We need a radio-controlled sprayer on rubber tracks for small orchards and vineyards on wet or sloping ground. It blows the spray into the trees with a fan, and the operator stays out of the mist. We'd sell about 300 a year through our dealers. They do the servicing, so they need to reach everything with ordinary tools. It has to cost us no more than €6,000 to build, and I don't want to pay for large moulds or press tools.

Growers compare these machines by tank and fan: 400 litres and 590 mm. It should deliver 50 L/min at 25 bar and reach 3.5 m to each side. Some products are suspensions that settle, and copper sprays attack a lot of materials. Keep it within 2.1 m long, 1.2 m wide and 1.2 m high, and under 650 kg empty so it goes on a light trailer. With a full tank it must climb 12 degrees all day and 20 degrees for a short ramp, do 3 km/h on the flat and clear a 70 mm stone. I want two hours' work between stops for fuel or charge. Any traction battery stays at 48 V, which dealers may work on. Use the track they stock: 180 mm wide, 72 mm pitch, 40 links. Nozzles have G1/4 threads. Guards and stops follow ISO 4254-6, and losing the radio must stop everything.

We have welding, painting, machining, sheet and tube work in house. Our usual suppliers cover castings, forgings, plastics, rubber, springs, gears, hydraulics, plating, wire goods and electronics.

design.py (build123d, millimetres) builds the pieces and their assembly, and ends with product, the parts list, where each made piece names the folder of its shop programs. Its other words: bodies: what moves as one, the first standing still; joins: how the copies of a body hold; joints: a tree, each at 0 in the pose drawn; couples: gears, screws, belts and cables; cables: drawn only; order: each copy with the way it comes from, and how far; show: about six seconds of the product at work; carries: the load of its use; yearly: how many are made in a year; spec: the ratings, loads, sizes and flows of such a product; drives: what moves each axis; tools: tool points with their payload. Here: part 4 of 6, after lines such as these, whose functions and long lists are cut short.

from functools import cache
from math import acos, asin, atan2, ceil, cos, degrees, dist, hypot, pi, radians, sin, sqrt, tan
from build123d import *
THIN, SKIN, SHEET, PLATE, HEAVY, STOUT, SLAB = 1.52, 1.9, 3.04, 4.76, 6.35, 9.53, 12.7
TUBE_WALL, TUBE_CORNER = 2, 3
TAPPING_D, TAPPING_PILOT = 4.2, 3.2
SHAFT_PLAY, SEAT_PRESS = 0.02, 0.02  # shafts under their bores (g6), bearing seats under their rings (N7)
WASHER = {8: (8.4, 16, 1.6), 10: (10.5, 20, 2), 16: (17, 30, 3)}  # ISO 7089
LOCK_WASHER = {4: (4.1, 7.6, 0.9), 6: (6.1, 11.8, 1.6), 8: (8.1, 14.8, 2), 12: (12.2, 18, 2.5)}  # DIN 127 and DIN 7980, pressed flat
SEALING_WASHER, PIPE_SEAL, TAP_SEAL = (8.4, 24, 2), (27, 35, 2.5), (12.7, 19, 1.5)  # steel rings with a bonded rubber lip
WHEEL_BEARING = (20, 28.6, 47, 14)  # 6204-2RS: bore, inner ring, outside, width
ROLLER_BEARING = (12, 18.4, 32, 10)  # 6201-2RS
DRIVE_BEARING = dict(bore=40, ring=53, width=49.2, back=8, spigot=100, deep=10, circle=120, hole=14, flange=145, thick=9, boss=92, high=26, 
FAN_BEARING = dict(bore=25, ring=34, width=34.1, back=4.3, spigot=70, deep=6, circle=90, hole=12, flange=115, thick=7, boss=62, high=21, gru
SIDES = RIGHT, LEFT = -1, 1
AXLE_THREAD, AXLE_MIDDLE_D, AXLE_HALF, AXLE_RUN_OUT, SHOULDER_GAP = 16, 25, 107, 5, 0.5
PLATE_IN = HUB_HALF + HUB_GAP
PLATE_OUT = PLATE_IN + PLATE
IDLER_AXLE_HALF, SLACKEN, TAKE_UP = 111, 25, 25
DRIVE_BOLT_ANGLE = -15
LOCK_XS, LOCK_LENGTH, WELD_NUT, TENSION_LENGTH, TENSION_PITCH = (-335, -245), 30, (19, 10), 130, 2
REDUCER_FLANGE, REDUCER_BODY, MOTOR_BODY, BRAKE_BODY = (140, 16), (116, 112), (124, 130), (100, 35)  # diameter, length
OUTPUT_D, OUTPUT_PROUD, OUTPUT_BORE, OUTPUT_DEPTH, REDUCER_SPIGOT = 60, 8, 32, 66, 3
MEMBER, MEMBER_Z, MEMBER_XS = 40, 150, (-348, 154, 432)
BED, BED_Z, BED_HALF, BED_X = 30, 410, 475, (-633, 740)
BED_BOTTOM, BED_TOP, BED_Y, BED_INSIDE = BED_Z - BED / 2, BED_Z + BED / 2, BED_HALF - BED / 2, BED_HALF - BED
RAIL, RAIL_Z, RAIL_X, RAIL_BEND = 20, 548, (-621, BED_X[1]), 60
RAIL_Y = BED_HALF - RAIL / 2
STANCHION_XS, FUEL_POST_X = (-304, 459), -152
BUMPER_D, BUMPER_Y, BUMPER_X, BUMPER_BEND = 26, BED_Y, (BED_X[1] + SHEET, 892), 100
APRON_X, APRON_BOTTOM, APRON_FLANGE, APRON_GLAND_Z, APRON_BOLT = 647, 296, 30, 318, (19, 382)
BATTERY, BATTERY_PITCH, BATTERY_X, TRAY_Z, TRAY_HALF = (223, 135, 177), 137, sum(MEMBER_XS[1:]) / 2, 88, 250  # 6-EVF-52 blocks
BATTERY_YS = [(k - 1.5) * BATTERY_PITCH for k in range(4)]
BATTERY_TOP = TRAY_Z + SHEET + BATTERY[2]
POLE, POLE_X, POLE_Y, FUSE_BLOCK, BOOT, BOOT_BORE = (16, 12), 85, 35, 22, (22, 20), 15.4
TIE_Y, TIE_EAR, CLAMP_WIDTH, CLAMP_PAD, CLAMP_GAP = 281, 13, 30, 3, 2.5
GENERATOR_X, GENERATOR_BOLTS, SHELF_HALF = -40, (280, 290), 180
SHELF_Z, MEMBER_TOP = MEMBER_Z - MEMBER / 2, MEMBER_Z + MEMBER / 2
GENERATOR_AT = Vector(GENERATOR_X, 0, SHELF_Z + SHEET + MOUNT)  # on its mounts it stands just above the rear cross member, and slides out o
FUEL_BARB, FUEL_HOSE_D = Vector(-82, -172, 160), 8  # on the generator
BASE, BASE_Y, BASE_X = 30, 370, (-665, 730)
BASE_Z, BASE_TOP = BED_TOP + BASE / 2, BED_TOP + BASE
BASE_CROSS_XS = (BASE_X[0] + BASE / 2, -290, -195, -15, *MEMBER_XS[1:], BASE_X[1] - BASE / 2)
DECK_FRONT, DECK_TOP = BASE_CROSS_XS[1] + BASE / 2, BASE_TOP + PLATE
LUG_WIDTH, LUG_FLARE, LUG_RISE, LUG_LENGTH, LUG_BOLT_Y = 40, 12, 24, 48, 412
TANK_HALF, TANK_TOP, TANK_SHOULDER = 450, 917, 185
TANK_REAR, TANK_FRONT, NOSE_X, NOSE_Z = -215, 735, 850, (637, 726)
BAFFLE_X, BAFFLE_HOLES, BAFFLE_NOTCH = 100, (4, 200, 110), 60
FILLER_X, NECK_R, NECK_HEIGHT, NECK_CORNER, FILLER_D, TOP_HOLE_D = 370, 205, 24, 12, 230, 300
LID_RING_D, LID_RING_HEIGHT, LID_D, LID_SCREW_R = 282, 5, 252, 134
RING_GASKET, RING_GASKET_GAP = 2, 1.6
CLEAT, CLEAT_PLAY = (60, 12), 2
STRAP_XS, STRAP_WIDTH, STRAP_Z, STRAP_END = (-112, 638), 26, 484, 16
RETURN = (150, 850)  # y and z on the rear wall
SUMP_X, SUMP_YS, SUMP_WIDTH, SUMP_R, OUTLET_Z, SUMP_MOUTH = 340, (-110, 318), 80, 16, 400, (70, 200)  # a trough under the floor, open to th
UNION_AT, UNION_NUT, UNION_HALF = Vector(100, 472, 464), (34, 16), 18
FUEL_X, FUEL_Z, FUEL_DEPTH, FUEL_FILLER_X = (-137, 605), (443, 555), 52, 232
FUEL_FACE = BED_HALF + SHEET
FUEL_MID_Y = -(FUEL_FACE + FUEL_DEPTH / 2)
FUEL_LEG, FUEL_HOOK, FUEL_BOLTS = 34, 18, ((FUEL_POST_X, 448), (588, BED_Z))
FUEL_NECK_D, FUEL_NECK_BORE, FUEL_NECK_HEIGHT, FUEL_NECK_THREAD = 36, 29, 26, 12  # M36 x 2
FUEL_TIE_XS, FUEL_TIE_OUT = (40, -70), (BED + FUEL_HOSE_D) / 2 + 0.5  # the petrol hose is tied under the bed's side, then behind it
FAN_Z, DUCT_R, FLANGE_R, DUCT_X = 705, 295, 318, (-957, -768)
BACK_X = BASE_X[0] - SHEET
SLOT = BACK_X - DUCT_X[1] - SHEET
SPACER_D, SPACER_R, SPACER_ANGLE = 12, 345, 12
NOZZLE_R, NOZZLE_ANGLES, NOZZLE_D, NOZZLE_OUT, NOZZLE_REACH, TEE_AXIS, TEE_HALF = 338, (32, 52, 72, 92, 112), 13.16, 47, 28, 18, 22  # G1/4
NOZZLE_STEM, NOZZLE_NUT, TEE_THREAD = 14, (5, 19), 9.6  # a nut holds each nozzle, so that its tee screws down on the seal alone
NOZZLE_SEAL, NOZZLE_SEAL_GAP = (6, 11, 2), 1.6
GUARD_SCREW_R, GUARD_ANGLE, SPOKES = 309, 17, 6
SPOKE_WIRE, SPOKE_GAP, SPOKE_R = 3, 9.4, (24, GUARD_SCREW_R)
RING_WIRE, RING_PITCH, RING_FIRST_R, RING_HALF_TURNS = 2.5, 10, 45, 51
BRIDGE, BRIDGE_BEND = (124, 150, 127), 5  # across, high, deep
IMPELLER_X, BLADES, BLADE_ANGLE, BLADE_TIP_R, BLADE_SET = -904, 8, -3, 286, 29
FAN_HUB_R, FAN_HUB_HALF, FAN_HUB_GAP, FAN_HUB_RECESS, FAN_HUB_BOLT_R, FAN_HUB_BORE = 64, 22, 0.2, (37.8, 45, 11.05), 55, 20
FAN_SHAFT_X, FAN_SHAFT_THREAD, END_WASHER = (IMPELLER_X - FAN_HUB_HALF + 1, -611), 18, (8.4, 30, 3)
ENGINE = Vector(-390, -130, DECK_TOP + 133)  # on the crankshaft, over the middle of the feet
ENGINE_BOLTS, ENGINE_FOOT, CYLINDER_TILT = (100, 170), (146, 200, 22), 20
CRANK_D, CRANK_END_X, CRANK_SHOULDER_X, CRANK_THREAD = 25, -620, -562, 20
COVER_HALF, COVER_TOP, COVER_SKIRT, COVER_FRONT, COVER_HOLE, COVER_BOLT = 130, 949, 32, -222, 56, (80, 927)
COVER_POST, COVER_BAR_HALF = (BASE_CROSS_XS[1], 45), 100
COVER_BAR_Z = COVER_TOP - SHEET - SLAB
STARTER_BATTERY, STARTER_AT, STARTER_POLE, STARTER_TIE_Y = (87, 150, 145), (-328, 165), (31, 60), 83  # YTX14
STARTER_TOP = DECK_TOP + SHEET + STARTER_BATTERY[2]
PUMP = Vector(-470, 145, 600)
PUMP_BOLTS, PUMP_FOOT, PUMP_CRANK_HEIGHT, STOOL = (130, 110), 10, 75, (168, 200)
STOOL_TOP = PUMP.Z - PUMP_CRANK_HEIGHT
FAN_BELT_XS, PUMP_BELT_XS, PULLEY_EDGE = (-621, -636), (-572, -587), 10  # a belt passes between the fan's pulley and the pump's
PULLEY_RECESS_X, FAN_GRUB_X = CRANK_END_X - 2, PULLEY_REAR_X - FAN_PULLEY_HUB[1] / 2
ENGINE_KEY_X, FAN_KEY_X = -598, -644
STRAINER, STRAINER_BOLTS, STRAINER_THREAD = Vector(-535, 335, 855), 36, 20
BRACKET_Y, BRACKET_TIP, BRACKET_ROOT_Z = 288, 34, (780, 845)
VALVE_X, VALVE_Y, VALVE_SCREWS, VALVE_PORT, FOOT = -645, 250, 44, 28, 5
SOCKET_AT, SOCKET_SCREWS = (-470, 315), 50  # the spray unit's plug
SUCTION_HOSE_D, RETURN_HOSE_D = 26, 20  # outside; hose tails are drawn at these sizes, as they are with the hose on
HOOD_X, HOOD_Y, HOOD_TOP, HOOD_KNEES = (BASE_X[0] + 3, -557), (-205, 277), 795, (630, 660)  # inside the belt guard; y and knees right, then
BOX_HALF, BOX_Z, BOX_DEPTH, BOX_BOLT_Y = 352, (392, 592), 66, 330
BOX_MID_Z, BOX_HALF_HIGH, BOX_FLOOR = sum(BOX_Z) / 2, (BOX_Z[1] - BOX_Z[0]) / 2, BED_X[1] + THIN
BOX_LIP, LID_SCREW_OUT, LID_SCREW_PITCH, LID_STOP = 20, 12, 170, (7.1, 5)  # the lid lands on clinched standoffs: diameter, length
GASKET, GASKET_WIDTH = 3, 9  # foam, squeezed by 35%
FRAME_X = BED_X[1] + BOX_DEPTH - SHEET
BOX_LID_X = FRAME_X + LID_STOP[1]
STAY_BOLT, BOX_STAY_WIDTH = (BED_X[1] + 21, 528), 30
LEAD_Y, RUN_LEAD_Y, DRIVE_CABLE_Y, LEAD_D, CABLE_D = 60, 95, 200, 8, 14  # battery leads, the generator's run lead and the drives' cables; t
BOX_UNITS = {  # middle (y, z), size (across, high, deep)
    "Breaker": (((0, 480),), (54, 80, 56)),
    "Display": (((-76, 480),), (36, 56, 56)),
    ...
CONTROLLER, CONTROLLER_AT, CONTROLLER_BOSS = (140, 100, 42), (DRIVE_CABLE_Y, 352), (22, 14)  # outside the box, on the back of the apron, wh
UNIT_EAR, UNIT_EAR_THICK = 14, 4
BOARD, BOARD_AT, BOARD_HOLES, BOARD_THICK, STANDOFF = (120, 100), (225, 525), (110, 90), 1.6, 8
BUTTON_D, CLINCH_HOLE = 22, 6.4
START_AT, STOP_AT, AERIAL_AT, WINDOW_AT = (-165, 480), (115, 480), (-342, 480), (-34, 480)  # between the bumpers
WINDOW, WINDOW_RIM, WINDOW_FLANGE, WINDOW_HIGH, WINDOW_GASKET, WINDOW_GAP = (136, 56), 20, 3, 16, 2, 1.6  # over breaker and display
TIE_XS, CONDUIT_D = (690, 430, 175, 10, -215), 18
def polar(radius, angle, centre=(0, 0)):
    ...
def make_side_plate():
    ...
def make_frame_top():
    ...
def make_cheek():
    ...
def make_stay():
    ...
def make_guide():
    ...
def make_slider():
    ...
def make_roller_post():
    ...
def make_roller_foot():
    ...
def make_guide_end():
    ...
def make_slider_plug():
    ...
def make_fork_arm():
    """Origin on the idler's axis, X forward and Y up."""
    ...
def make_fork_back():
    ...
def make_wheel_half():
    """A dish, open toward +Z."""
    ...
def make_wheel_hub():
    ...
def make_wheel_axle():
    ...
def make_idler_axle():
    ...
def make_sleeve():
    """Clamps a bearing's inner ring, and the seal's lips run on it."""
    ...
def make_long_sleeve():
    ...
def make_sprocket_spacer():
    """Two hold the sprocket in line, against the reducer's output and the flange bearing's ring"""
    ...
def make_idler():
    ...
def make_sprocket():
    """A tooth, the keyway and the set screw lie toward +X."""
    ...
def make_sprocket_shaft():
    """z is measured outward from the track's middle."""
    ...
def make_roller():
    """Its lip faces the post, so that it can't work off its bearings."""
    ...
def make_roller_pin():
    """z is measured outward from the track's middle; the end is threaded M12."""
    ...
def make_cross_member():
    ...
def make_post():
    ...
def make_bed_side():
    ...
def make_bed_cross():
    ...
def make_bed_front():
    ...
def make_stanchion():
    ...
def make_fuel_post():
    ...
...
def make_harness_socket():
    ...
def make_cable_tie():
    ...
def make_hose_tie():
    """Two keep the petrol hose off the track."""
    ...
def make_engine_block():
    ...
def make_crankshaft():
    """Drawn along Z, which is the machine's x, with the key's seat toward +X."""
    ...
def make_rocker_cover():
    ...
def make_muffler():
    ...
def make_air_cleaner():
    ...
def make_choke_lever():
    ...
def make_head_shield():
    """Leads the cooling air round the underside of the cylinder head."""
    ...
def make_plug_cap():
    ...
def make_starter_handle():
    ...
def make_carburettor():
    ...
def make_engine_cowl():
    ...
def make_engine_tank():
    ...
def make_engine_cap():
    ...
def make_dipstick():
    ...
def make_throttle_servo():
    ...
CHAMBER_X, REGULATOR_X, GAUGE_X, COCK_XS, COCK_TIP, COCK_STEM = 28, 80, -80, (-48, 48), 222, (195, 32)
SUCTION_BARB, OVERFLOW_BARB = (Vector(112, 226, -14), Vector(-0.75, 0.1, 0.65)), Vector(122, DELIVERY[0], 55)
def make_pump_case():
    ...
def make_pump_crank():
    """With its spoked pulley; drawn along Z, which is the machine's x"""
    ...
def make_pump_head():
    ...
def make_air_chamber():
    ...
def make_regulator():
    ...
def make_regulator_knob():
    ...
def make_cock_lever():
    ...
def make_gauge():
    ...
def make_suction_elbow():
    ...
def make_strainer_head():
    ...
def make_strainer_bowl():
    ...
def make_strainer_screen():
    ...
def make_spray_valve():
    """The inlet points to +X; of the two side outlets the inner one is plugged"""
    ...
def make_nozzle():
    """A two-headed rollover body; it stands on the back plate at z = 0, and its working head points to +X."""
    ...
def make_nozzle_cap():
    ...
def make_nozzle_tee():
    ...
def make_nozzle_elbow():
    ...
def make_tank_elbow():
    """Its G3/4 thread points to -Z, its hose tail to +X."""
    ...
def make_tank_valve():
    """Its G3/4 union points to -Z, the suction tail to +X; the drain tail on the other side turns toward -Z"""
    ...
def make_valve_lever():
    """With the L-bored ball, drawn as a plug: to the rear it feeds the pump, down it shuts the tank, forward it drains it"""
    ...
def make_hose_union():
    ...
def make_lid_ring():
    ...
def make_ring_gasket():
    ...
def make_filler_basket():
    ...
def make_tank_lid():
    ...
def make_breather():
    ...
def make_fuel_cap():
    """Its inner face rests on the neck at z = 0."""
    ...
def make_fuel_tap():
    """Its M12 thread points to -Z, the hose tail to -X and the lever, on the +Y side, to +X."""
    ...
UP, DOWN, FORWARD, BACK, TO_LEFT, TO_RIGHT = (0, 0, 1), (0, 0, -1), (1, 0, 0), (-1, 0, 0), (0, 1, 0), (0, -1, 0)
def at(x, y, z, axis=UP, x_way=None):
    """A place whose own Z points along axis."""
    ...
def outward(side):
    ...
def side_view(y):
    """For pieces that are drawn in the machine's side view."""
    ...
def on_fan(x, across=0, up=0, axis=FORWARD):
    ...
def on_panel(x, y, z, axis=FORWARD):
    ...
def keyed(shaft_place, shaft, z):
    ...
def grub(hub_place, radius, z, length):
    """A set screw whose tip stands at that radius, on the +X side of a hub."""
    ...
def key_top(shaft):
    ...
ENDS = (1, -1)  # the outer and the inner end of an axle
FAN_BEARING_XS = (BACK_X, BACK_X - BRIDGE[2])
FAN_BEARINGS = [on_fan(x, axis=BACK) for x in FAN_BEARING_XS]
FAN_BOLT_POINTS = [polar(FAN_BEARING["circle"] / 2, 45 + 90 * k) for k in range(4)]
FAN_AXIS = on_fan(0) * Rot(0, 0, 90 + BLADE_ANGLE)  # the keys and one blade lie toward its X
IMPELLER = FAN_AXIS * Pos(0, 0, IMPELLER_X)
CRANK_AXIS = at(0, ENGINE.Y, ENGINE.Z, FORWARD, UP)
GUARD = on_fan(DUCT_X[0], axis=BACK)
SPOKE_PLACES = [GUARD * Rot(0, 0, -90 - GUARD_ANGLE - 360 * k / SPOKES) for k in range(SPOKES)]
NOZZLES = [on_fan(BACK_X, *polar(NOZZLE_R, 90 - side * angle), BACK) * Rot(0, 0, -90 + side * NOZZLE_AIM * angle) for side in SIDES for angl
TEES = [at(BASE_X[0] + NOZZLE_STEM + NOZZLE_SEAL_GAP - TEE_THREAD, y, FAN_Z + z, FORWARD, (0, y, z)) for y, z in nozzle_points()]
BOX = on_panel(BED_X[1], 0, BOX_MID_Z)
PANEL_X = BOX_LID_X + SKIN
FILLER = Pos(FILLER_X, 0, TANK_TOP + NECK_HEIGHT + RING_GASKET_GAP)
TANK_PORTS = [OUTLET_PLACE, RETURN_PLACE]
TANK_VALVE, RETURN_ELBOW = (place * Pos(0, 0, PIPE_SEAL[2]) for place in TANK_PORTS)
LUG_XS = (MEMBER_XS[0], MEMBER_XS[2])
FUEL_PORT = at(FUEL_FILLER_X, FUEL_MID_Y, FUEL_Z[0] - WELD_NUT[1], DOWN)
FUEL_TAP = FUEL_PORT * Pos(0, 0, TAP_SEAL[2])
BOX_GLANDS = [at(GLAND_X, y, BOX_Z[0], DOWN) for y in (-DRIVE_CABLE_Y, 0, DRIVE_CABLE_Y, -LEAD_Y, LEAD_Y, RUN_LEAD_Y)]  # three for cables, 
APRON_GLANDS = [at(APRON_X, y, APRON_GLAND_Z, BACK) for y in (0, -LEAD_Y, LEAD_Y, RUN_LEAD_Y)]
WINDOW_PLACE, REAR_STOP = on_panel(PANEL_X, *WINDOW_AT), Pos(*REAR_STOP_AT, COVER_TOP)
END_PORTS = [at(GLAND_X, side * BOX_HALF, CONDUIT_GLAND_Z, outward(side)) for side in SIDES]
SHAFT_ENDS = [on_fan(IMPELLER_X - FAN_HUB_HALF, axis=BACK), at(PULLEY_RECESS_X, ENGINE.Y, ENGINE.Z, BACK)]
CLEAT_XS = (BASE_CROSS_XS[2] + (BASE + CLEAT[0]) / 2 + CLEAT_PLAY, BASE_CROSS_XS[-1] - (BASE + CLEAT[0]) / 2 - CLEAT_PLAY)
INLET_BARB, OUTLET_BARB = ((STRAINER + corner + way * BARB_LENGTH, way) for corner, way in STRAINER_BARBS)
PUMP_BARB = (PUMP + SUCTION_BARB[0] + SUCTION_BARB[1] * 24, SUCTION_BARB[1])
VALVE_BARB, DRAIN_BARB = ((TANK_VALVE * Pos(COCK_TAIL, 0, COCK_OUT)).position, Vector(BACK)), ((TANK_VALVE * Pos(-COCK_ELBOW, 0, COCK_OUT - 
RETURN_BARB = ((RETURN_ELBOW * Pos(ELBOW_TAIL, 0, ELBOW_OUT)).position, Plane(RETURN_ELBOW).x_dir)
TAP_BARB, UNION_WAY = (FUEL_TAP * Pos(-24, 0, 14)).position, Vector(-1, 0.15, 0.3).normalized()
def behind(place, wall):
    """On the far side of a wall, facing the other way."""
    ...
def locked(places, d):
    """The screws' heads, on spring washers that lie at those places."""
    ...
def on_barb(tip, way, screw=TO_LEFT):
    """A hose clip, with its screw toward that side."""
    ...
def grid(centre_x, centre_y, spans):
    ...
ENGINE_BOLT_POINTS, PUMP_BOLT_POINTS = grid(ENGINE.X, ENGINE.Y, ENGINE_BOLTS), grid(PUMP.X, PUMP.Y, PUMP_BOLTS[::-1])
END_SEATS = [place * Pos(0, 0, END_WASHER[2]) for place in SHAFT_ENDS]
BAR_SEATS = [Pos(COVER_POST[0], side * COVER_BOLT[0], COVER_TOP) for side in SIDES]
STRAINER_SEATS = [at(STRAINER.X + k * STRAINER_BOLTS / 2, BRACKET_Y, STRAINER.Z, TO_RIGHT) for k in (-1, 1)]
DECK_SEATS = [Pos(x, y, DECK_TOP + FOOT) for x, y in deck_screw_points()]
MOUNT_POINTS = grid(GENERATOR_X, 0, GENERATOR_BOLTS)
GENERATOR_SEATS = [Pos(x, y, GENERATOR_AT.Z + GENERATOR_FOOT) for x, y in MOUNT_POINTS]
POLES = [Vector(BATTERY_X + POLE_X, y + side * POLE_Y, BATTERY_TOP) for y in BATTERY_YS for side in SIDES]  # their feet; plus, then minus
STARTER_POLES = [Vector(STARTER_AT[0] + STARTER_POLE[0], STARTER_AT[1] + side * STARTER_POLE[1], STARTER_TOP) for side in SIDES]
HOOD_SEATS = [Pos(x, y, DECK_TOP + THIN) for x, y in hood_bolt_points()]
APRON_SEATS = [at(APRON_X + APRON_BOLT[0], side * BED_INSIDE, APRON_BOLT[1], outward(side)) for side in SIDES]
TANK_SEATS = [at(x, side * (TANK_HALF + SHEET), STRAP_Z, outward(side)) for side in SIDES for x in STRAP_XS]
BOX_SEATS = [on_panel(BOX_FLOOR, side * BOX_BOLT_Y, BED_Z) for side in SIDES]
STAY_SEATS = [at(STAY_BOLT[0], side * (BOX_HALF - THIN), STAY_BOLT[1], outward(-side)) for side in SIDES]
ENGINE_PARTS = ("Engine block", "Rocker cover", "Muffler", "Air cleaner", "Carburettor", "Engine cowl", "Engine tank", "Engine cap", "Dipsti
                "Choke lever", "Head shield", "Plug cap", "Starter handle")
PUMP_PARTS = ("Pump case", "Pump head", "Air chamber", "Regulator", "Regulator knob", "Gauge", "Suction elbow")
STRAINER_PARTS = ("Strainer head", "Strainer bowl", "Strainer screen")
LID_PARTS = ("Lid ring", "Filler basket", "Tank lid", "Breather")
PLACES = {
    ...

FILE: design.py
    "Bush": [place for side in SIDES for place in (
        *(at(x, side * BED_Y, BED_Z, outward(side)) for x in (*STRAP_XS, FUEL_BOLTS[1][0])), *(Pos(x, side * LUG_BOLT_Y, BED_Z) for x in LUG_XS),
        at(BED_X[1] - BED / 2, side * BOX_BOLT_Y, BED_Z, FORWARD))],
    "Apron": [Pos(APRON_X, 0, APRON_BOTTOM)],
    "Apron bolt": APRON_SEATS,
    "Apron nut": [behind(place, SHEET) for place in APRON_SEATS],
    "Stanchion": [at(x, side * RAIL_Y, BED_TOP, UP, outward(-side)) for side in SIDES for x in STANCHION_XS],
    "Fuel post": [Pos(FUEL_POST_X, -RAIL_Y, BED_TOP)],
    "Rail": [Pos(RAIL_X[0], side * RAIL_Y, BED_TOP) for side in SIDES],
    "Tube cap": [at(x, side * BED_Y, z, way) for side in SIDES for x, z, way in ((BED_X[0], BED_Z, BACK), (BED_X[1], BED_Z, FORWARD), (BED_X[1], RAIL_Z, FORWARD))],
    "Bumper": [Pos(BUMPER_X[0], 0, z) for z in (BED_Z, RAIL_Z)],
    "Box stay": [at(STAY_BOLT[0], 0, 0, UP, (side, 0, 0)) for side in SIDES],
    "Battery tray": [Pos(BATTERY_X, 0, TRAY_Z)],
    "Generator shelf": [Pos(GENERATOR_X, 0, SHELF_Z)],
    # supply
    "Battery": [Pos(BATTERY_X, y, TRAY_Z + SHEET) for y in BATTERY_YS],
    "Battery fuse": [Pos(POLES[0]) * Pos(0, 0, POLE[1]), Pos(STARTER_POLES[0]) * Pos(0, 0, POLE[1])],
    "Pole boot": [Pos(point) for point in POLES[1:] + STARTER_POLES[1:]],
    "Battery pad": [Pos(BATTERY_X, 0, BATTERY_TOP + CLAMP_GAP - CLAMP_PAD)],
    "Battery shim": [at(BATTERY_X, y + BATTERY[1] / 2, BATTERY_TOP - BATTERY[2] / 2, TO_LEFT) for y in BATTERY_YS[:-1]],
    "Battery lining": [at(x + way * (MEMBER / 2 + SHEET), 0, (TRAY_Z + MEMBER_TOP) / 2, (way, 0, 0)) for way, x in zip(ENDS, MEMBER_XS[1:])],
    "Tie sleeve": [Pos(BATTERY_X, side * TIE_Y, TRAY_Z + SHEET) for side in SIDES],
    "Battery clamp": [Pos(BATTERY_X, 0, BATTERY_TOP + CLAMP_GAP)],
    "Battery bolt": [at(BATTERY_X, side * TIE_Y, TRAY_Z, DOWN) for side in SIDES],
    "Battery nut": [Pos(BATTERY_X, side * TIE_Y, BATTERY_TOP + CLAMP_GAP + HEAVY) for side in SIDES],
    "Rubber mount": [Pos(x, y, SHELF_Z + SHEET) for x, y in MOUNT_POINTS],
    "Mount nut": [at(x, y, SHELF_Z, DOWN) for x, y in MOUNT_POINTS],
    "Generator": [Pos(GENERATOR_AT)],
    "Generator muffler": [Pos(GENERATOR_AT)],
    "Generator lock washer": GENERATOR_SEATS,
    "Generator bolt": locked(GENERATOR_SEATS, 8),
    "Fuel back": [side_view(-BED_HALF)],
    "Fuel hook": [Pos(x, -FUEL_FACE, RAIL_Z + RAIL / 2) for x, _ in FUEL_BOLTS],
    "Fuel shell": [Pos(FUEL_X[0], -FUEL_FACE, FUEL_Z[0])],
    "Fuel end": [at(x, -FUEL_FACE, FUEL_Z[0], FORWARD) for x in (FUEL_X[0], FUEL_X[1] - THIN)],
    "Fuel neck": [Pos(FUEL_FILLER_X, FUEL_MID_Y, FUEL_Z[1])],
    "Fuel cap": [Pos(FUEL_FILLER_X, FUEL_MID_Y, FUEL_Z[1] + FUEL_NECK_HEIGHT)],
    "Fuel nut": [at(FUEL_FILLER_X, FUEL_MID_Y, FUEL_Z[0], DOWN)],
    "Tap seal": [FUEL_PORT],
    "Fuel tap": [FUEL_TAP],
    "Fuel post bolt": [at(FUEL_BOLTS[0][0], -FUEL_FACE, FUEL_BOLTS[0][1], TO_RIGHT)],
    "Fuel leg bolt": [at(FUEL_BOLTS[1][0], -FUEL_FACE, FUEL_BOLTS[1][1], TO_RIGHT)],
    "Fuel tank nut": [at(x, tube - BED_HALF, z, TO_LEFT) for (x, z), tube in zip(FUEL_BOLTS, (RAIL, BED))],
    # control box
    "Control box": [BOX],
    "Box end": [at(BED_X[1], side * (BOX_HALF - THIN / 2), BOX_MID_Z, TO_LEFT, UP) for side in SIDES],
    "Box frame": [on_panel(FRAME_X, 0, BOX_MID_Z)],
    "Sealing washer": BOX_SEATS + STAY_SEATS,
    "Box bolt": [place * Pos(0, 0, SEALING_WASHER[2]) for place in BOX_SEATS],
    "Box nut": [behind(place, THIN + BED) for place in BOX_SEATS],
    "Stay bolt": [place * Pos(0, 0, SEALING_WASHER[2]) for place in STAY_SEATS],
    "Stay nut": [behind(place, THIN + SHEET) for place in STAY_SEATS],
    "Lid standoff": [BOX * Pos(*point, BOX_DEPTH - SHEET) for point in lid_screw_points()],
    "Clinch nut": [on_panel(BOX_LID_X, *AERIAL_AT, BACK)],
    "Standoff": [BOX * Pos(*point) for point in board_screw_points()],
    **{name: [on_panel(BOX_FLOOR, y, z) for y, z in places] for name, (places, _) in BOX_UNITS.items()},
    "Unit stud": [BOX * Pos(*point) for point in unit_screw_points()],
    "Unit nut": [BOX * Pos(*point, THIN + UNIT_EAR_THICK) for point in unit_screw_points()],
    "Control board": [on_panel(BED_X[1] + STANDOFF, *BOARD_AT)],
    "Board screw": [BOX * Pos(*point, STANDOFF + BOARD_THICK) for point in board_screw_points()],
    "Motor controller": [at(APRON_X, side * CONTROLLER_AT[0], CONTROLLER_AT[1], BACK, TO_RIGHT) for side in SIDES],
    "Controller screw": [at(APRON_X - UNIT_EAR_THICK, y, z, BACK) for y, z in controller_screw_points()],
    "Controller nut": [at(APRON_X + SHEET, y, z, FORWARD) for y, z in controller_screw_points()],
    "Cable gland": BOX_GLANDS[:3] + APRON_GLANDS[:1],
    "Lead gland": BOX_GLANDS[3:] + APRON_GLANDS[1:],
    "Gland nut": [*(behind(place, THIN) for place in BOX_GLANDS), *(behind(place, SHEET) for place in APRON_GLANDS)],
    "Vent": END_PORTS[:1],
    "Conduit gland": END_PORTS[1:],
    "Conduit nut": [behind(place, THIN) for place in END_PORTS],
    "Control lid": [on_panel(BOX_LID_X, 0, BOX_MID_Z)],
    "Lid gasket": [on_panel(BOX_LID_X - GASKET, 0, BOX_MID_Z)],
    "Lid screw": [BOX * Pos(*point, PANEL_X - BED_X[1]) for point in lid_screw_points()],
    "Window stud": [WINDOW_PLACE * Pos(*point, -SKIN) for point in window_stud_points()],
    "Window gasket": [WINDOW_PLACE],
    "Window": [WINDOW_PLACE * Pos(0, 0, WINDOW_GAP)],
    "Window nut": [WINDOW_PLACE * Pos(*point, WINDOW_GAP + WINDOW_FLANGE) for point in window_stud_points()],
    "Start button": [on_panel(PANEL_X, *START_AT)],
    "Stop button": [on_panel(PANEL_X, *STOP_AT), REAR_STOP],
    "Button nut": [*(on_panel(BOX_LID_X, *spot, BACK) for spot in (START_AT, STOP_AT)), behind(REAR_STOP, SHEET)],
    "Aerial": [on_panel(PANEL_X, *AERIAL_AT)],
    "Cable tie": [on_panel(x, RAIL_Y, RAIL_Z) for x in TIE_XS],
    # spray base and fan housing
    "Base side": [at(BASE_X[0], side * BASE_Y, BASE_Z, FORWARD) for side in SIDES],
    "Base cross": [at(x, BASE / 2 - BASE_Y, BASE_Z, TO_LEFT, DOWN) for x in BASE_CROSS_XS],
    "Base lug": [at(x, side * LUG_BOLT_Y, BED_TOP, UP, (side, 0, 0)) for side in SIDES for x in LUG_XS],
    "Lug bolt": [Pos(x, side * LUG_BOLT_Y, BED_TOP + SHEET) for side in SIDES for x in LUG_XS],
    "Lug nut": [at(x, side * LUG_BOLT_Y, BED_BOTTOM, DOWN) for side in SIDES for x in LUG_XS],
    "Deck": [Pos(0, 0, BASE_TOP)],
    "Gutter": [Pos((BASE_CROSS_XS[1] + BASE_CROSS_XS[2]) / 2, 0, BED_TOP + TUBE_CORNER)],
    "Belt shield": [at(HOOD_X[1] + 0.5, 0, 0, FORWARD)],
    "Pump stool": [Pos(PUMP.X, PUMP.Y, DECK_TOP)],
    "Cover post": [Pos(*COVER_POST, DECK_TOP)],
    "Cover bar": [Pos(COVER_POST[0], 0, COVER_BAR_Z)],
    "Strainer bracket": [side_view(BRACKET_Y + HEAVY)],
    "Back plate": [on_fan(BACK_X)],
    "Ring plate": [on_fan(DUCT_X[1])],
    "Slot floor": [on_fan(BACK_X - SLOT)],
    "Slot spacer": [on_fan(BACK_X - SLOT, *polar(SPACER_R, 90 - side * SPACER_ANGLE)) for side in SIDES],
    "Duct": [on_fan(DUCT_X[0])],
    "Duct flange": [on_fan(DUCT_X[0]), on_fan(DUCT_X[1] - SHEET)],
    "Bearing bridge": [on_fan(BACK_X, axis=BACK)],
    "Fan rib": [at(BACK_X, 0, FAN_Z, Vector(0, y, z).cross(Vector(BACK)), (0, y, z)) for y, z in grid(0, 0, BRIDGE[:2])],
    # fan
    "Fan bearing housing": FAN_BEARINGS,
    "Fan bearing insert": FAN_BEARINGS,
    "Fan bearing set screw": [grub(place, (FAN_BEARING["bore"] - SHAFT_PLAY) / 2, grub_z(FAN_BEARING), 6) for place in FAN_BEARINGS],
    "Fan bearing bolt": [on_fan(x + wall, *point) for x, wall in zip(FAN_BEARING_XS, (SHEET, PLATE)) for point in FAN_BOLT_POINTS],
    "Fan bearing nut": [on_fan(x - FAN_BEARING["thick"], *point, BACK) for x in FAN_BEARING_XS for point in FAN_BOLT_POINTS],
    "Fan shaft": [FAN_AXIS],
    "Hub key": [keyed(FAN_AXIS, FAN_HUB_BORE, IMPELLER_X)],
    "Pulley key": [keyed(FAN_AXIS, CRANK_D, FAN_KEY_X), keyed(CRANK_AXIS, CRANK_D, ENGINE_KEY_X)],
    "Fan pulley": [FAN_AXIS],
    "Engine pulley": [CRANK_AXIS],
    "Pulley set screw": [grub(FAN_AXIS, key_top(CRANK_D), FAN_GRUB_X, 12)],
    "Fan hub": [IMPELLER, IMPELLER * Rot(180, 0, 0)],
    "Blade": [IMPELLER * Rot(0, 0, 360 * k / BLADES - 90) * Rot(0, BLADE_SET, 0) for k in range(BLADES)],
    "Hub screw": [IMPELLER * at(*point, -FAN_HUB_HALF, DOWN) for point in fan_hub_bolt_points()],
    "Hub nut": [IMPELLER * Pos(*point, FAN_HUB_HALF) for point in fan_hub_bolt_points()],
    "End washer": SHAFT_ENDS,
    "End lock washer": END_SEATS,
    "End bolt": locked(END_SEATS, 8),
    "Fan belt": [at(x, 0, 0, FORWARD) for x in FAN_BELT_XS],
    "Pump belt": [at(x, 0, 0, FORWARD) for x in PUMP_BELT_XS],
    "Belt hood": [Pos()],
    "Hood front": [at(HOOD_X[1], 0, 0, FORWARD)],
    "Hood lock washer": HOOD_SEATS,
    "Hood bolt": locked(HOOD_SEATS, 6),
    "Guard spoke": [place * Pos(0, 0, SPOKE_WIRE / 2) for place in SPOKE_PLACES],
    "Guard rings": [SPOKE_PLACES[0] * Pos(0, 0, SPOKE_WIRE + RING_WIRE / 2) * Rot(0, 0, -2)],
    "Guard disc": [GUARD * Pos(0, 0, SPOKE_WIRE)],
    "Guard screw": [place * Pos(GUARD_SCREW_R, 0, SPOKE_WIRE) for place in SPOKE_PLACES],
    "Guard nut": [place * at(GUARD_SCREW_R, 0, -SHEET, DOWN) for place in SPOKE_PLACES],
    # engine, pump and plumbing
    **{name: [Pos(ENGINE)] for name in ENGINE_PARTS},
    "Crankshaft": [CRANK_AXIS * Pos(0, 0, ENGINE.X)],
    "Engine washer": [at(x, y, BASE_TOP, DOWN) for x, y in ENGINE_BOLT_POINTS],
    "Engine bolt": [at(x, y, BASE_TOP - WASHER[10][2], DOWN) for x, y in ENGINE_BOLT_POINTS],
    "Engine nut": [Pos(x, y, DECK_TOP + ENGINE_FOOT[2]) for x, y in ENGINE_BOLT_POINTS],
    "Starter tray": [Pos(*STARTER_AT, DECK_TOP)],
    "Starter battery": [Pos(*STARTER_AT, DECK_TOP + SHEET)],
    "Starter clamp": [Pos(*STARTER_AT, STARTER_TOP)],
    "Starter bolt": [at(STARTER_AT[0], STARTER_AT[1] + side * STARTER_TIE_Y, BASE_TOP, DOWN) for side in SIDES],
    "Starter nut": [Pos(STARTER_AT[0], STARTER_AT[1] + side * STARTER_TIE_Y, STARTER_TOP + HEAVY) for side in SIDES],
    "Bar lock washer": BAR_SEATS,
    "Bar bolt": locked(BAR_SEATS, 8),
    "Engine cover": [Pos(BASE_X[0], 0, COVER_TOP)],
    "Cover bolt": [at(BACK_X, side * COVER_BOLT[0], COVER_BOLT[1], BACK) for side in SIDES],
    "Cover nut": [at(BASE_X[0] + SHEET, side * COVER_BOLT[0], COVER_BOLT[1], FORWARD) for side in SIDES],
    **{name: [Pos(PUMP)] for name in PUMP_PARTS},
    "Pump crank": [at(*PUMP, FORWARD)],
    "Cock lever": [Pos(PUMP + (x, *COCK_STEM)) for x in COCK_XS],
    "Pump washer": [at(x, y, STOOL_TOP - PLATE, DOWN) for x, y in PUMP_BOLT_POINTS],
    "Pump bolt": [at(x, y, STOOL_TOP - PLATE - WASHER[10][2], DOWN) for x, y in PUMP_BOLT_POINTS],
    "Pump nut": [Pos(x, y, STOOL_TOP + PUMP_FOOT) for x, y in PUMP_BOLT_POINTS],
    **{name: [Pos(STRAINER)] for name in STRAINER_PARTS},
    "Strainer lock washer": STRAINER_SEATS,
    "Strainer bolt": locked(STRAINER_SEATS, 8),
    "Suction clip": [*(on_barb(*barb) for barb in (INLET_BARB, OUTLET_BARB, PUMP_BARB, VALVE_BARB)), on_barb(*DRAIN_BARB, DOWN)],
    "Return clip": [on_barb(PUMP + OVERFLOW_BARB, FORWARD), on_barb(*RETURN_BARB, BACK)],
    "Fuel clip": [on_barb(TAP_BARB, BACK, DOWN), on_barb(GENERATOR_AT + FUEL_BARB, TO_RIGHT, UP)],
    "Hose tie": [at(x, -BED_Y, BED_Z, BACK, way) for x, way in zip(FUEL_TIE_XS, (TO_LEFT, UP))],
    "Spray valve": [Pos(VALVE_X, side * VALVE_Y, DECK_TOP) for side in SIDES],
    "Harness socket": [Pos(*SOCKET_AT, DECK_TOP)],
    "Deck lock washer": DECK_SEATS,
    "Deck screw": locked(DECK_SEATS, 4),
    "Nozzle": NOZZLES,
    "Nozzle cap": NOZZLES,
    "Nozzle nut": [on_fan(BASE_X[0], *point) for point in nozzle_points()],
    "Nozzle seal": [place * Pos(0, 0, TEE_THREAD - NOZZLE_SEAL_GAP) for place in TEES],
    "Nozzle tee": [place for k, place in enumerate(TEES) if k % len(NOZZLE_ANGLES)],
    "Nozzle elbow": [TEES[0], TEES[len(NOZZLE_ANGLES)] * Rot(0, 0, 180)],
    # tank
    "Tank shell": [Pos()],
    "Tank front": [Pos()],
    "Tank rear": [at(TANK_REAR, 0, 0, FORWARD)],
    "Tank baffle": [at(BAFFLE_X, 0, 0, FORWARD)],
    "Tank floor": [Pos(0, 0, BASE_TOP)],
    "Sump": [at(SUMP_X, SUMP_YS[1], OUTLET_Z, TO_RIGHT)],
    "Sump end": [at(SUMP_X, SUMP_YS[0], OUTLET_Z, TO_RIGHT)],
    "Sump face": [at(SUMP_X, SUMP_YS[1] + SKIN, OUTLET_Z, TO_RIGHT)],
    "Sparge tube": [Pos(0, RETURN[0], 0)],
    "Tank neck": [Pos(FILLER_X, 0, TANK_TOP)],
    "Tank boss": [at(x, side * TANK_HALF, STRAP_Z, outward(side)) for side in SIDES for x in STRAP_XS],
    "Tank cleat": [at(x, side * (BASE_Y - (BASE + CLEAT[0]) / 2 - CLEAT_PLAY), BASE_TOP - CLEAT[1] / 2, FORWARD) for side in SIDES for x in CLEAT_XS],
    "Tank socket": TANK_PORTS,
    "Pipe seal": TANK_PORTS,
    "Tank elbow": [RETURN_ELBOW],
    "Tank valve": [TANK_VALVE],
    "Valve lever": [TANK_VALVE],
    "Hose union": [Plane(UNION_AT, z_dir=UNION_WAY).location],
    "Ring gasket": [FILLER * Pos(0, 0, -RING_GASKET_GAP)],
    **{name: [FILLER] for name in LID_PARTS},
    "Ring screw": [FILLER * Pos(*polar(LID_SCREW_R, 60 * k), LID_RING_HEIGHT) for k in range(6)],
    "Tank strap": [at(x, 0, 0, UP, (side, 0, 0)) for side in SIDES for x in STRAP_XS],
    "Tank lock washer": TANK_SEATS,
    "Tank bolt": locked(TANK_SEATS, 8),
    "Strap bolt": [at(x, side * (BED_HALF + SHEET), BED_Z, outward(side)) for side in SIDES for x in STRAP_XS],
    "Strap nut": [at(x, side * BED_INSIDE, BED_Z, outward(-side)) for side in SIDES for x in STRAP_XS],
}


def placed(name, piece):
    return [place * piece for place in PLACES[name]]


if __name__ == "__main__":
    assembly = Compound(children=[
        *placed("Side plate", make_side_plate()),  # Side plate
        *placed("Frame top", make_frame_top()),  # Frame top
        *placed("Guide", make_guide()),  # Guide
        *placed("Guide end", make_guide_end()),  # Guide end
        *placed("Guide nut", make_nut(12, WELD_NUT[1], WELD_NUT[0])),  # Guide nut
        *placed("Roller foot", make_roller_foot()),  # Roller foot
        *placed("Roller post", make_roller_post()),  # Roller post
        *placed("Roller pin", make_roller_pin()),  # Roller pin
        *placed("Cheek", make_cheek()),  # Cheek
        *placed("Stay", make_stay()),  # Stay
        *placed("Cheek bolt", make_hex_bolt(12, 25)),  # Cheek bolt
        *placed("Cheek nut", make_lock_nut(12)),  # Cheek nut
        *placed("Wheel hub", make_wheel_hub()),  # Wheel hub
        *placed("Wheel half", make_wheel_half()),  # Wheel half
        *placed("Wheel axle", make_wheel_axle()),  # Wheel axle
        *placed("Wheel inner ring", make_inner_ring(WHEEL_BEARING)),  # Wheel inner ring
        *placed("Wheel outer ring", make_outer_ring(WHEEL_BEARING)),  # Wheel outer ring
        *placed("Sleeve", make_sleeve()),  # Sleeve
        *placed("Wheel seal", make_wheel_seal()),  # Wheel seal
        *placed("Wheel washer", make_washer(*WASHER[16])),  # Wheel washer
        *placed("Wheel nut", make_lock_nut(16)),  # Wheel nut
        *placed("Idler", make_idler()),  # Idler
        *placed("Idler axle", make_idler_axle()),  # Idler axle
        *placed("Long sleeve", make_long_sleeve()),  # Long sleeve
        *placed("Idler washer", make_washer(*WASHER[16])),  # Idler washer
        *placed("Idler nut", make_lock_nut(16)),  # Idler nut
        *placed("Fork arm", make_fork_arm()),  # Fork arm
        *placed("Fork back", make_fork_back()),  # Fork back
        *placed("Slider", make_slider()),  # Slider
        *placed("Slider plug", make_slider_plug()),  # Slider plug
        *placed("Tension screw", make_hex_bolt(16, TENSION_LENGTH)),  # Tension screw
        *placed("Tension nut", make_nut(16)),  # Tension nut
        *placed("Lock bolt", make_hex_bolt(12, LOCK_LENGTH)),  # Lock bolt
        *placed("Jam nut", make_nut(12, 6)),  # Jam nut
        *placed("Roller", make_roller()),  # Roller
        *placed("Roller inner ring", make_inner_ring(ROLLER_BEARING)),  # Roller inner ring
        *placed("Roller outer ring", make_outer_ring(ROLLER_BEARING)),  # Roller outer ring
        *placed("Roller nut", make_lock_nut(12)),  # Roller nut
        *placed("Reducer case", make_reducer_case()),  # Reducer case
        *placed("Reducer output", make_reducer_output()),  # Reducer output
        *placed("Motor stator", make_motor_stator()),  # Motor stator
        *placed("Motor rotor", make_motor_rotor()),  # Motor rotor
        *placed("Motor brake", make_motor_brake()),  # Motor brake
        *placed("Reducer lock washer", make_washer(*LOCK_WASHER[12])),  # Reducer lock washer
        *placed("Reducer screw", make_cap_screw(12, 20)),  # Reducer screw
        *placed("Sprocket", make_sprocket()),  # Sprocket
        *placed("Sprocket shaft", make_sprocket_shaft()),  # Sprocket shaft
        *placed("Sprocket spacer", make_sprocket_spacer()),  # Sprocket spacer
        *placed("Sprocket key", make_key(DRIVE_BEARING["bore"])),  # Sprocket key
        *placed("Output key", make_key(OUTPUT_BORE)),  # Output key
        *placed("Sprocket set screw", make_set_screw(8, 12)),  # Sprocket set screw
        *placed("Drive bearing housing", make_flange_housing(DRIVE_BEARING)),  # Drive bearing housing
        *placed("Drive bearing insert", make_flange_insert(DRIVE_BEARING)),  # Drive bearing insert
        *placed("Drive bearing set screw", make_set_screw(8, 8)),  # Drive bearing set screw
        *placed("Drive bearing bolt", make_hex_bolt(12, 35)),  # Drive bearing bolt
        *placed("Drive bearing nut", make_lock_nut(12)),  # Drive bearing nut
        *placed("Track", make_track()),  # Track
        *placed("Cross member", make_cross_member()),  # Cross member
        *placed("Post", make_post()),  # Post
        *placed("Gusset", make_gusset()),  # Gusset
        *placed("Frame web", make_frame_web()),  # Frame web
        *placed("Bed side", make_bed_side()),  # Bed side
        *placed("Bed cross", make_bed_cross()),  # Bed cross
        *placed("Bed front", make_bed_front()),  # Bed front

        *placed("Bush", make_bush()),  # Bush
        *placed("Apron", make_apron()),  # Apron
        *placed("Apron bolt", make_hex_bolt(6, 12)),  # Apron bolt
        *placed("Apron nut", make_lock_nut(6)),  # Apron nut
        *placed("Stanchion", make_stanchion()),  # Stanchion
        *placed("Fuel post", make_fuel_post()),  # Fuel post
        *placed("Rail", make_rail()),  # Rail
        *placed("Tube cap", make_tube_cap()),  # Tube cap
        *placed("Bumper", make_bumper()),  # Bumper
        *placed("Box stay", make_box_stay()),  # Box stay
        *placed("Battery tray", make_battery_tray()),  # Battery tray
        *placed("Generator shelf", make_generator_shelf()),  # Generator shelf
        *placed("Battery", make_battery()),  # Battery
        *placed("Battery fuse", make_battery_fuse()),  # Battery fuse
        *placed("Pole boot", make_pole_boot()),  # Pole boot
        *placed("Battery pad", make_battery_pad()),  # Battery pad
        *placed("Battery shim", make_battery_shim()),  # Battery shim
        *placed("Battery lining", make_battery_lining()),  # Battery lining
        *placed("Tie sleeve", make_tie_sleeve()),  # Tie sleeve
        *placed("Battery clamp", make_battery_clamp()),  # Battery clamp
        *placed("Battery bolt", make_hex_bolt(8, 200)),  # Battery bolt
        *placed("Battery nut", make_lock_nut(8)),  # Battery nut
        *placed("Rubber mount", make_rubber_mount()),  # Rubber mount
        *placed("Mount nut", make_lock_nut(8)),  # Mount nut
        *placed("Generator", make_generator()),  # Generator
        *placed("Generator muffler", make_generator_muffler()),  # Generator muffler
        *placed("Generator lock washer", make_washer(*LOCK_WASHER[8])),  # Generator lock washer
        *placed("Generator bolt", make_hex_bolt(8, 18)),  # Generator bolt
        *placed("Fuel back", make_fuel_back()),  # Fuel back
        *placed("Fuel hook", make_fuel_hook()),  # Fuel hook
        *placed("Fuel shell", make_fuel_shell()),  # Fuel shell
        *placed("Fuel end", make_fuel_end()),  # Fuel end
        *placed("Fuel neck", make_fuel_neck()),  # Fuel neck
        *placed("Fuel cap", make_fuel_cap()),  # Fuel cap
        *placed("Fuel nut", make_nut(12, WELD_NUT[1], WELD_NUT[0])),  # Fuel nut
        *placed("Tap seal", make_washer(*TAP_SEAL)),  # Tap seal
        *placed("Fuel tap", make_fuel_tap()),  # Fuel tap
        *placed("Fuel post bolt", make_hex_bolt(8, 35)),  # Fuel post bolt
        *placed("Fuel leg bolt", make_hex_bolt(8, 45)),  # Fuel leg bolt
        *placed("Fuel tank nut", make_lock_nut(8)),  # Fuel tank nut
        *placed("Control box", make_control_box()),  # Control box
        *placed("Box end", make_box_end()),  # Box end
        *placed("Box frame", make_box_frame()),  # Box frame
        *placed("Sealing washer", make_washer(*SEALING_WASHER)),  # Sealing washer
        *placed("Box bolt", make_hex_bolt(8, 45)),  # Box bolt
        *placed("Box nut", make_lock_nut(8)),  # Box nut
        *placed("Stay bolt", make_hex_bolt(8, 20)),  # Stay bolt
        *placed("Stay nut", make_lock_nut(8)),  # Stay nut
        *placed("Lid standoff", make_washer(4, *LID_STOP)),  # Lid standoff
        *placed("Clinch nut", make_clinch_nut()),  # Clinch nut
        *placed("Standoff", make_standoff()),  # Standoff
        *placed("Motor controller", make_motor_controller()),  # Motor controller
        *placed("Controller screw", make_pan_screw(4, 16)),  # Controller screw
        *placed("Controller nut", make_lock_nut(4)),  # Controller nut
        *placed("Supply fuse", make_supply_fuse()),  # Supply fuse
        *placed("Drive terminal", make_drive_terminal()),  # Drive terminal
        *placed("Contactor", make_contactor()),  # Contactor
        *placed("Converter", make_converter()),  # Converter
        *placed("Receiver", make_receiver()),  # Receiver
        *placed("Unit stud", make_stud()),  # Unit stud
        *placed("Unit nut", make_lock_nut(4)),  # Unit nut
        *placed("Control board", make_control_board()),  # Control board
        *placed("Board screw", make_pan_screw(3, 6)),  # Board screw
        *placed("Cable gland", make_gland(20, CABLE_D)),  # Cable gland
        *placed("Lead gland", make_gland(20, LEAD_D)),  # Lead gland
        *placed("Gland nut", make_nut(20, 5, 26)),  # Gland nut
        *placed("Vent", make_vent()),  # Vent
        *placed("Conduit gland", make_gland(25, CONDUIT_D)),  # Conduit gland
        *placed("Conduit nut", make_nut(25, 5, 32)),  # Conduit nut
        *placed("Control lid", make_control_lid()),  # Control lid
        *placed("Lid gasket", make_lid_gasket()),  # Lid gasket
        *placed("Lid screw", make_pan_screw(4, 8)),  # Lid screw
        *placed("Display", make_display()),  # Display
        *placed("Breaker", make_breaker()),  # Breaker
        *placed("Window stud", make_stud()),  # Window stud
        *placed("Window gasket", make_window_gasket()),  # Window gasket
        *placed("Window", make_window()),  # Window
        *placed("Window nut", make_lock_nut(4)),  # Window nut
        *placed("Start button", make_button(18)),  # Start button
        *placed("Stop button", make_button(40)),  # Stop button
        *placed("Button nut", make_nut(BUTTON_D, 4, 27)),  # Button nut
        *placed("Aerial", make_aerial()),  # Aerial
        *placed("Cable tie", make_cable_tie()),  # Cable tie
        *placed("Base side", make_base_side()),  # Base side
        *placed("Base cross", make_base_cross()),  # Base cross
        *placed("Base lug", make_base_lug()),  # Base lug
        *placed("Lug bolt", make_hex_bolt(8, 45)),  # Lug bolt
        *placed("Lug nut", make_lock_nut(8)),  # Lug nut
        *placed("Deck", make_deck()),  # Deck
        *placed("Gutter", make_gutter()),  # Gutter
        *placed("Belt shield", make_belt_shield()),  # Belt shield
        *placed("Pump stool", make_pump_stool()),  # Pump stool
        *placed("Cover post", make_cover_post()),  # Cover post
        *placed("Cover bar", make_cover_bar()),  # Cover bar
        *placed("Strainer bracket", make_strainer_bracket()),  # Strainer bracket
        *placed("Back plate", make_back_plate()),  # Back plate
        *placed("Ring plate", make_ring_plate()),  # Ring plate
        *placed("Slot floor", make_slot_floor()),  # Slot floor
        *placed("Slot spacer", make_slot_spacer()),  # Slot spacer
        *placed("Duct", make_duct()),  # Duct
        *placed("Duct flange", make_duct_flange()),  # Duct flange
        *placed("Bearing bridge", make_bearing_bridge()),  # Bearing bridge
        *placed("Fan rib", make_fan_rib()),  # Fan rib
        *placed("Fan bearing housing", make_flange_housing(FAN_BEARING)),  # Fan bearing housing
        *placed("Fan bearing insert", make_flange_insert(FAN_BEARING)),  # Fan bearing insert
        *placed("Fan bearing set screw", make_set_screw(6, 6)),  # Fan bearing set screw
        *placed("Fan bearing bolt", make_hex_bolt(10, 25)),  # Fan bearing bolt
        *placed("Fan bearing nut", make_lock_nut(10)),  # Fan bearing nut
        *placed("Fan shaft", make_fan_shaft()),  # Fan shaft
        *placed("Hub key", make_key(FAN_HUB_BORE)),  # Hub key
        *placed("Pulley key", make_key(CRANK_D)),  # Pulley key
        *placed("Fan pulley", make_fan_pulley()),  # Fan pulley
        *placed("Engine pulley", make_engine_pulley()),  # Engine pulley
        *placed("Pulley set screw", make_set_screw(8, 12)),  # Pulley set screw
        *placed("Fan hub", make_fan_hub()),  # Fan hub
        *placed("Blade", make_blade()),  # Blade
        *placed("Hub screw", make_cap_screw(6, 55)),  # Hub screw
        *placed("Hub nut", make_lock_nut(6)),  # Hub nut
        *placed("End washer", make_washer(*END_WASHER)),  # End washer
        *placed("End lock washer", make_washer(*LOCK_WASHER[8])),  # End lock washer
        *placed("End bolt", make_hex_bolt(8, 20)),  # End bolt
        *placed("Fan belt", make_fan_belt()),  # Fan belt
        *placed("Pump belt", make_pump_belt()),  # Pump belt
        *placed("Belt hood", make_belt_hood()),  # Belt hood
        *placed("Hood front", make_hood_front()),  # Hood front
        *placed("Hood lock washer", make_washer(*LOCK_WASHER[6])),  # Hood lock washer
        *placed("Hood bolt", make_hex_bolt(6, 10)),  # Hood bolt
        *placed("Guard spoke", make_guard_spoke()),  # Guard spoke
        *placed("Guard rings", make_guard_rings()),  # Guard rings
        *placed("Guard disc", make_guard_disc()),  # Guard disc
        *placed("Guard screw", make_pan_screw(6, 16)),  # Guard screw
        *placed("Guard nut", make_lock_nut(6)),  # Guard nut
        *placed("Engine block", make_engine_block()),  # Engine block
        *placed("Rocker cover", make_rocker_cover()),  # Rocker cover
        *placed("Muffler", make_muffler()),  # Muffler
        *placed("Air cleaner", make_air_cleaner()),  # Air cleaner
        *placed("Carburettor", make_carburettor()),  # Carburettor
        *placed("Engine cowl", make_engine_cowl()),  # Engine cowl
        *placed("Engine tank", make_engine_tank()),  # Engine tank
        *placed("Engine cap", make_engine_cap()),  # Engine cap
        *placed("Dipstick", make_dipstick()),  # Dipstick
        *placed("Throttle servo", make_throttle_servo()),  # Throttle servo
        *placed("Choke lever", make_choke_lever()),  # Choke lever
        *placed("Head shield", make_head_shield()),  # Head shield
        *placed("Plug cap", make_plug_cap()),  # Plug cap
        *placed("Starter handle", make_starter_handle()),  # Starter handle
        *placed("Crankshaft", make_crankshaft()),  # Crankshaft
        *placed("Engine washer", make_washer(*WASHER[10])),  # Engine washer
        *placed("Engine bolt", make_hex_bolt(10, 45)),  # Engine bolt
        *placed("Engine nut", make_lock_nut(10)),  # Engine nut
        *placed("Starter tray", make_starter_tray()),  # Starter tray
        *placed("Starter battery", make_starter_battery()),  # Starter battery
        *placed("Starter clamp", make_starter_clamp()),  # Starter clamp
        *placed("Starter bolt", make_hex_bolt(8, 170)),  # Starter bolt
        *placed("Starter nut", make_lock_nut(8)),  # Starter nut
        *placed("Bar lock washer", make_washer(*LOCK_WASHER[8])),  # Bar lock washer
        *placed("Bar bolt", make_hex_bolt(8, 16)),  # Bar bolt
        *placed("Engine cover", make_engine_cover()),  # Engine cover
        *placed("Cover bolt", make_hex_bolt(8, 20)),  # Cover bolt
        *placed("Cover nut", make_lock_nut(8)),  # Cover nut
        *placed("Pump case", make_pump_case()),  # Pump case
        *placed("Pump head", make_pump_head()),  # Pump head
        *placed("Air chamber", make_air_chamber()),  # Air chamber
        *placed("Regulator", make_regulator()),  # Regulator
        *placed("Regulator knob", make_regulator_knob()),  # Regulator knob
        *placed("Cock lever", make_cock_lever()),  # Cock lever
        *placed("Gauge", make_gauge()),  # Gauge
        *placed("Suction elbow", make_suction_elbow()),  # Suction elbow
        *placed("Pump crank", make_pump_crank()),  # Pump crank
        *placed("Pump washer", make_washer(*WASHER[10])),  # Pump washer
        *placed("Pump bolt", make_hex_bolt(10, 30)),  # Pump bolt
        *placed("Pump nut", make_lock_nut(10)),  # Pump nut
        *placed("Strainer head", make_strainer_head()),  # Strainer head
        *placed("Strainer bowl", make_strainer_bowl()),  # Strainer bowl
        *placed("Strainer screen", make_strainer_screen()),  # Strainer screen
        *placed("Strainer lock washer", make_washer(*LOCK_WASHER[8])),  # Strainer lock washer
        *placed("Strainer bolt", make_hex_bolt(8, 25)),  # Strainer bolt
        *placed("Suction clip", make_hose_clip(SUCTION_HOSE_D)),  # Suction clip
        *placed("Return clip", make_hose_clip(RETURN_HOSE_D)),  # Return clip
        *placed("Fuel clip", make_spring_clip(FUEL_HOSE_D)),  # Fuel clip
        *placed("Hose tie", make_hose_tie()),  # Hose tie
        *placed("Spray valve", make_spray_valve()),  # Spray valve
        *placed("Harness socket", make_harness_socket()),  # Harness socket
        *placed("Deck lock washer", make_washer(*LOCK_WASHER[4])),  # Deck lock washer
        *placed("Deck screw", make_pan_screw(4, 10)),  # Deck screw
        *placed("Nozzle", make_nozzle()),  # Nozzle
        *placed("Nozzle cap", make_nozzle_cap()),  # Nozzle cap
        *placed("Nozzle nut", make_nut(NOZZLE_D, *NOZZLE_NUT)),  # Nozzle nut
        *placed("Nozzle seal", make_washer(*NOZZLE_SEAL)),  # Nozzle seal
        *placed("Nozzle tee", make_nozzle_tee()),  # Nozzle tee
        *placed("Nozzle elbow", make_nozzle_elbow()),  # Nozzle elbow
        *placed("Tank shell", make_tank_shell()),  # Tank shell
        *placed("Tank front", make_tank_front()),  # Tank front
        *placed("Tank rear", make_tank_rear()),  # Tank rear
        *placed("Tank baffle", make_tank_baffle()),  # Tank baffle
        *placed("Tank floor", make_tank_floor()),  # Tank floor
        *placed("Sump", make_sump()),  # Sump
        *placed("Sump end", make_sump_end()),  # Sump end
        *placed("Sump face", make_sump_face()),  # Sump face
        *placed("Sparge tube", make_sparge_tube()),  # Sparge tube
        *placed("Tank neck", make_tank_neck()),  # Tank neck
        *placed("Tank boss", make_tank_boss()),  # Tank boss
        *placed("Tank cleat", make_tank_cleat()),  # Tank cleat
        *placed("Tank socket", make_tank_socket()),  # Tank socket
        *placed("Pipe seal", make_washer(*PIPE_SEAL)),  # Pipe seal
        *placed("Tank elbow", make_tank_elbow()),  # Tank elbow
        *placed("Tank valve", make_tank_valve()),  # Tank valve
        *placed("Valve lever", make_valve_lever()),  # Valve lever
        *placed("Hose union", make_hose_union()),  # Hose union
        *placed("Ring gasket", make_ring_gasket()),  # Ring gasket
        *placed("Lid ring", make_lid_ring()),  # Lid ring
        *placed("Filler basket", make_filler_basket()),  # Filler basket
        *placed("Tank lid", make_tank_lid()),  # Tank lid
        *placed("Breather", make_breather()),  # Breather
        *placed("Ring screw", make_pan_screw(TAPPING_D, 13)),  # Ring screw
        *placed("Tank strap", make_tank_strap()),  # Tank strap
        *placed("Tank lock washer", make_washer(*LOCK_WASHER[8])),  # Tank lock washer
        *placed("Tank bolt", make_hex_bolt(8, 16)),  # Tank bolt
        *placed("Strap bolt", make_hex_bolt(8, 45)),  # Strap bolt
        *placed("Strap nut", make_lock_nut(8)),  # Strap nut
    ])


# ================================================================ the pieces

RED, BLACK, GREY, MATT_BLACK = "#e8190f paint", "#17171a paint", "#55565b paint", "#333336 paint"
ZINC, YELLOW_ZINC, BRIGHT = "zinc steel", "#c9a959 plated steel", "#f4f4f6 paint"
S235, DC01, C45, STAINLESS, DRAWN_WIRE = "mild steel S235", "steel DC01", "steel C45", "stainless steel 304", "cold-heading steel C10C"
GEAR_MOTOR = "brushless gear motor 48 V 1200 W at 3000 to 4400 r/min, with Hall sensors, spring-applied brake and planetary reducer 50:1"
PETROL_ENGINE = "petrol engine 190F, 420 cc, 8.1 kW at 3600 r/min, with 12 V starter motor, fused charging coil, relay box and throttle servo"
GENERATOR = "petrol generator 56 V 2.5 kW with rectifier, 60 A fuse, caged muffler and electric start, which runs only while its 12 V run relay is held"
PLUNGER_PUMP = "three-plunger pump 60 litres a minute at 3 MPa, with two-groove pulley, air chamber, regulator and gauge"
LINE_STRAINER = "line strainer G3/4, 50 mesh, with brass mounting inserts"
ROLLOVER_NOZZLE = "two-headed rollover nozzle G1/4, ceramic tips 1.5 and 1.2 mm, 5.5 and 3.5 litres a minute at 2.5 MPa"
TANK_LID = "tank lid 250 mm with ring, breather and basket"
BALL_VALVE = "three-way ball valve G3/4 with union, L-bore, and two tails for 20 mm hose"


def made(name, material, finish):
    return {name: {"folder": name.lower().replace(" ", "_"), "material": material, "finish": finish, **({"threads": PLANNED_THREADS[name]} if name in PLANNED_THREADS else {})}}


def standard(name, finish=ZINC):
    return {"bought": name, "finish": finish}


def bought(name, finish, material, grams, *threads):
    return {"bought": name, "finish": finish, "material": material, "grams": grams, **({"threads": list(threads)} if threads else {})}


def thread(male, d, pitch, start, end):
    return {"male": male, "d": d, "pitch": pitch, "from": list(start), "to": list(end)}


def insert_thread(unit, pitch):
    return thread(False, unit["grub"], pitch, (unit["ring"] / 2, 0, grub_z(unit)), (unit["bore"] / 2, 0, grub_z(unit)))


def pole_threads(size, x, y):
    return [thread(False, 6, 1, (x, side * y, size[2] + POLE[1]), (x, side * y, size[2])) for side in SIDES]


PLANNED_THREADS = {
    "Guide end": [thread(False, AXLE_THREAD, TENSION_PITCH, (0, 0, SLAB), (0, 0, 0))],
    **{name: [thread(True, AXLE_THREAD, 2, (0, 0, end * half), (0, 0, end * (clamped - SHOULDER_GAP + AXLE_RUN_OUT))) for end in ENDS]
       for name, half, clamped in (("Wheel axle", AXLE_HALF, PLATE_IN), ("Idler axle", IDLER_AXLE_HALF, PLATE_OUT))}}
REDUCER_THREADS = [thread(False, 12, 1.75, (*spot, 0), (*spot, -REDUCER_FLANGE[1]))
                   for side in SIDES for k in range(4) for spot in [polar(DRIVE_BEARING["circle"] / 2, side * DRIVE_BOLT_ANGLE + 90 * k)]]
STRAINER_THREADS = [thread(False, 8, 1.25, (x, y, 0), (x, y + STRAINER_THREAD, 0)) for x in (-STRAINER_BOLTS / 2, STRAINER_BOLTS / 2) for y in [BRACKET_Y + HEAVY - STRAINER.Y]]
CRANK_END_THREAD = thread(False, 8, 1.25, (0, 0, CRANK_END_X - ENGINE.X), (0, 0, CRANK_END_X - ENGINE.X + CRANK_THREAD))

PIECES = {
    **made("Side plate", S235, BLACK),
    **made("Frame top", S235, BLACK),
    **made("Guide", S235, BLACK),
    **made("Guide end", S235, BLACK),
    **made("Roller foot", S235, BLACK),
    **made("Roller post", S235, BLACK),
    **made("Roller pin", S235, BLACK),
    **made("Cheek", S235, BLACK),
    **made("Stay", S235, BLACK),
    **made("Wheel hub", S235, GREY),
    **made("Wheel half", S235, GREY),
    **made("Wheel axle", C45, ZINC),
    **made("Sleeve", S235, ZINC),
    **made("Idler", "ductile iron", BLACK),
    **made("Idler axle", C45, ZINC),
    **made("Long sleeve", S235, ZINC),
    **made("Fork arm", S235, BLACK),
    **made("Fork back", S235, BLACK),
    **made("Slider", S235, BLACK),
    **made("Slider plug", S235, BLACK),
    **made("Roller", C45, ZINC),
    **made("Sprocket", "ductile iron", BLACK),
    **made("Sprocket shaft", C45, ZINC),
    **made("Sprocket spacer", S235, ZINC),
    **made("Cross member", S235, BLACK),
    **made("Post", S235, BLACK),
    **made("Gusset", S235, BLACK),
    **made("Frame web", S235, BLACK),
    **made("Tube cap", S235, BLACK),
    **made("Box stay", S235, BLACK),
    **made("Bed side", S235, BLACK),
    **made("Bed cross", S235, BLACK),
    **made("Bed front", S235, BLACK),
    **made("Apron", S235, BLACK),
    **made("Stanchion", S235, BLACK),
    **made("Fuel post", S235, BLACK),
    **made("Bush", S235, BLACK),
    **made("Rail", S235, BLACK),
    **made("Bumper", S235, BLACK),
    **made("Battery tray", S235, BLACK),
    **made("Generator shelf", S235, BLACK),
    **made("Battery clamp", S235, BLACK),
    **made("Fuel back", S235, BLACK),
    **made("Fuel hook", DC01, BLACK),
    **made("Fuel shell", DC01, BLACK),
    **made("Fuel end", DC01, BLACK),
    **made("Fuel neck", S235, BLACK),
    **made("Control box", DC01, RED),
    **made("Box end", DC01, RED),
    **made("Box frame", S235, RED),
    **made("Control lid", DC01, RED),
    **made("Lid gasket", "foam", "black rubber"),
    **made("Control board", "FR4", "green plastic"),
    **made("Base side", S235, RED),
    **made("Base cross", S235, RED),
    **made("Base lug", S235, RED),
    **made("Deck", S235, RED),
    **made("Gutter", DC01, RED),
    **made("Belt shield", DC01, RED),
    **made("Belt hood", DC01, BLACK),
    **made("Hood front", DC01, BLACK),
    **made("Pump stool", S235, RED),
    **made("Cover post", S235, RED),
    **made("Cover bar", S235, RED),
    **made("Starter tray", S235, RED),
    **made("Starter clamp", S235, BLACK),
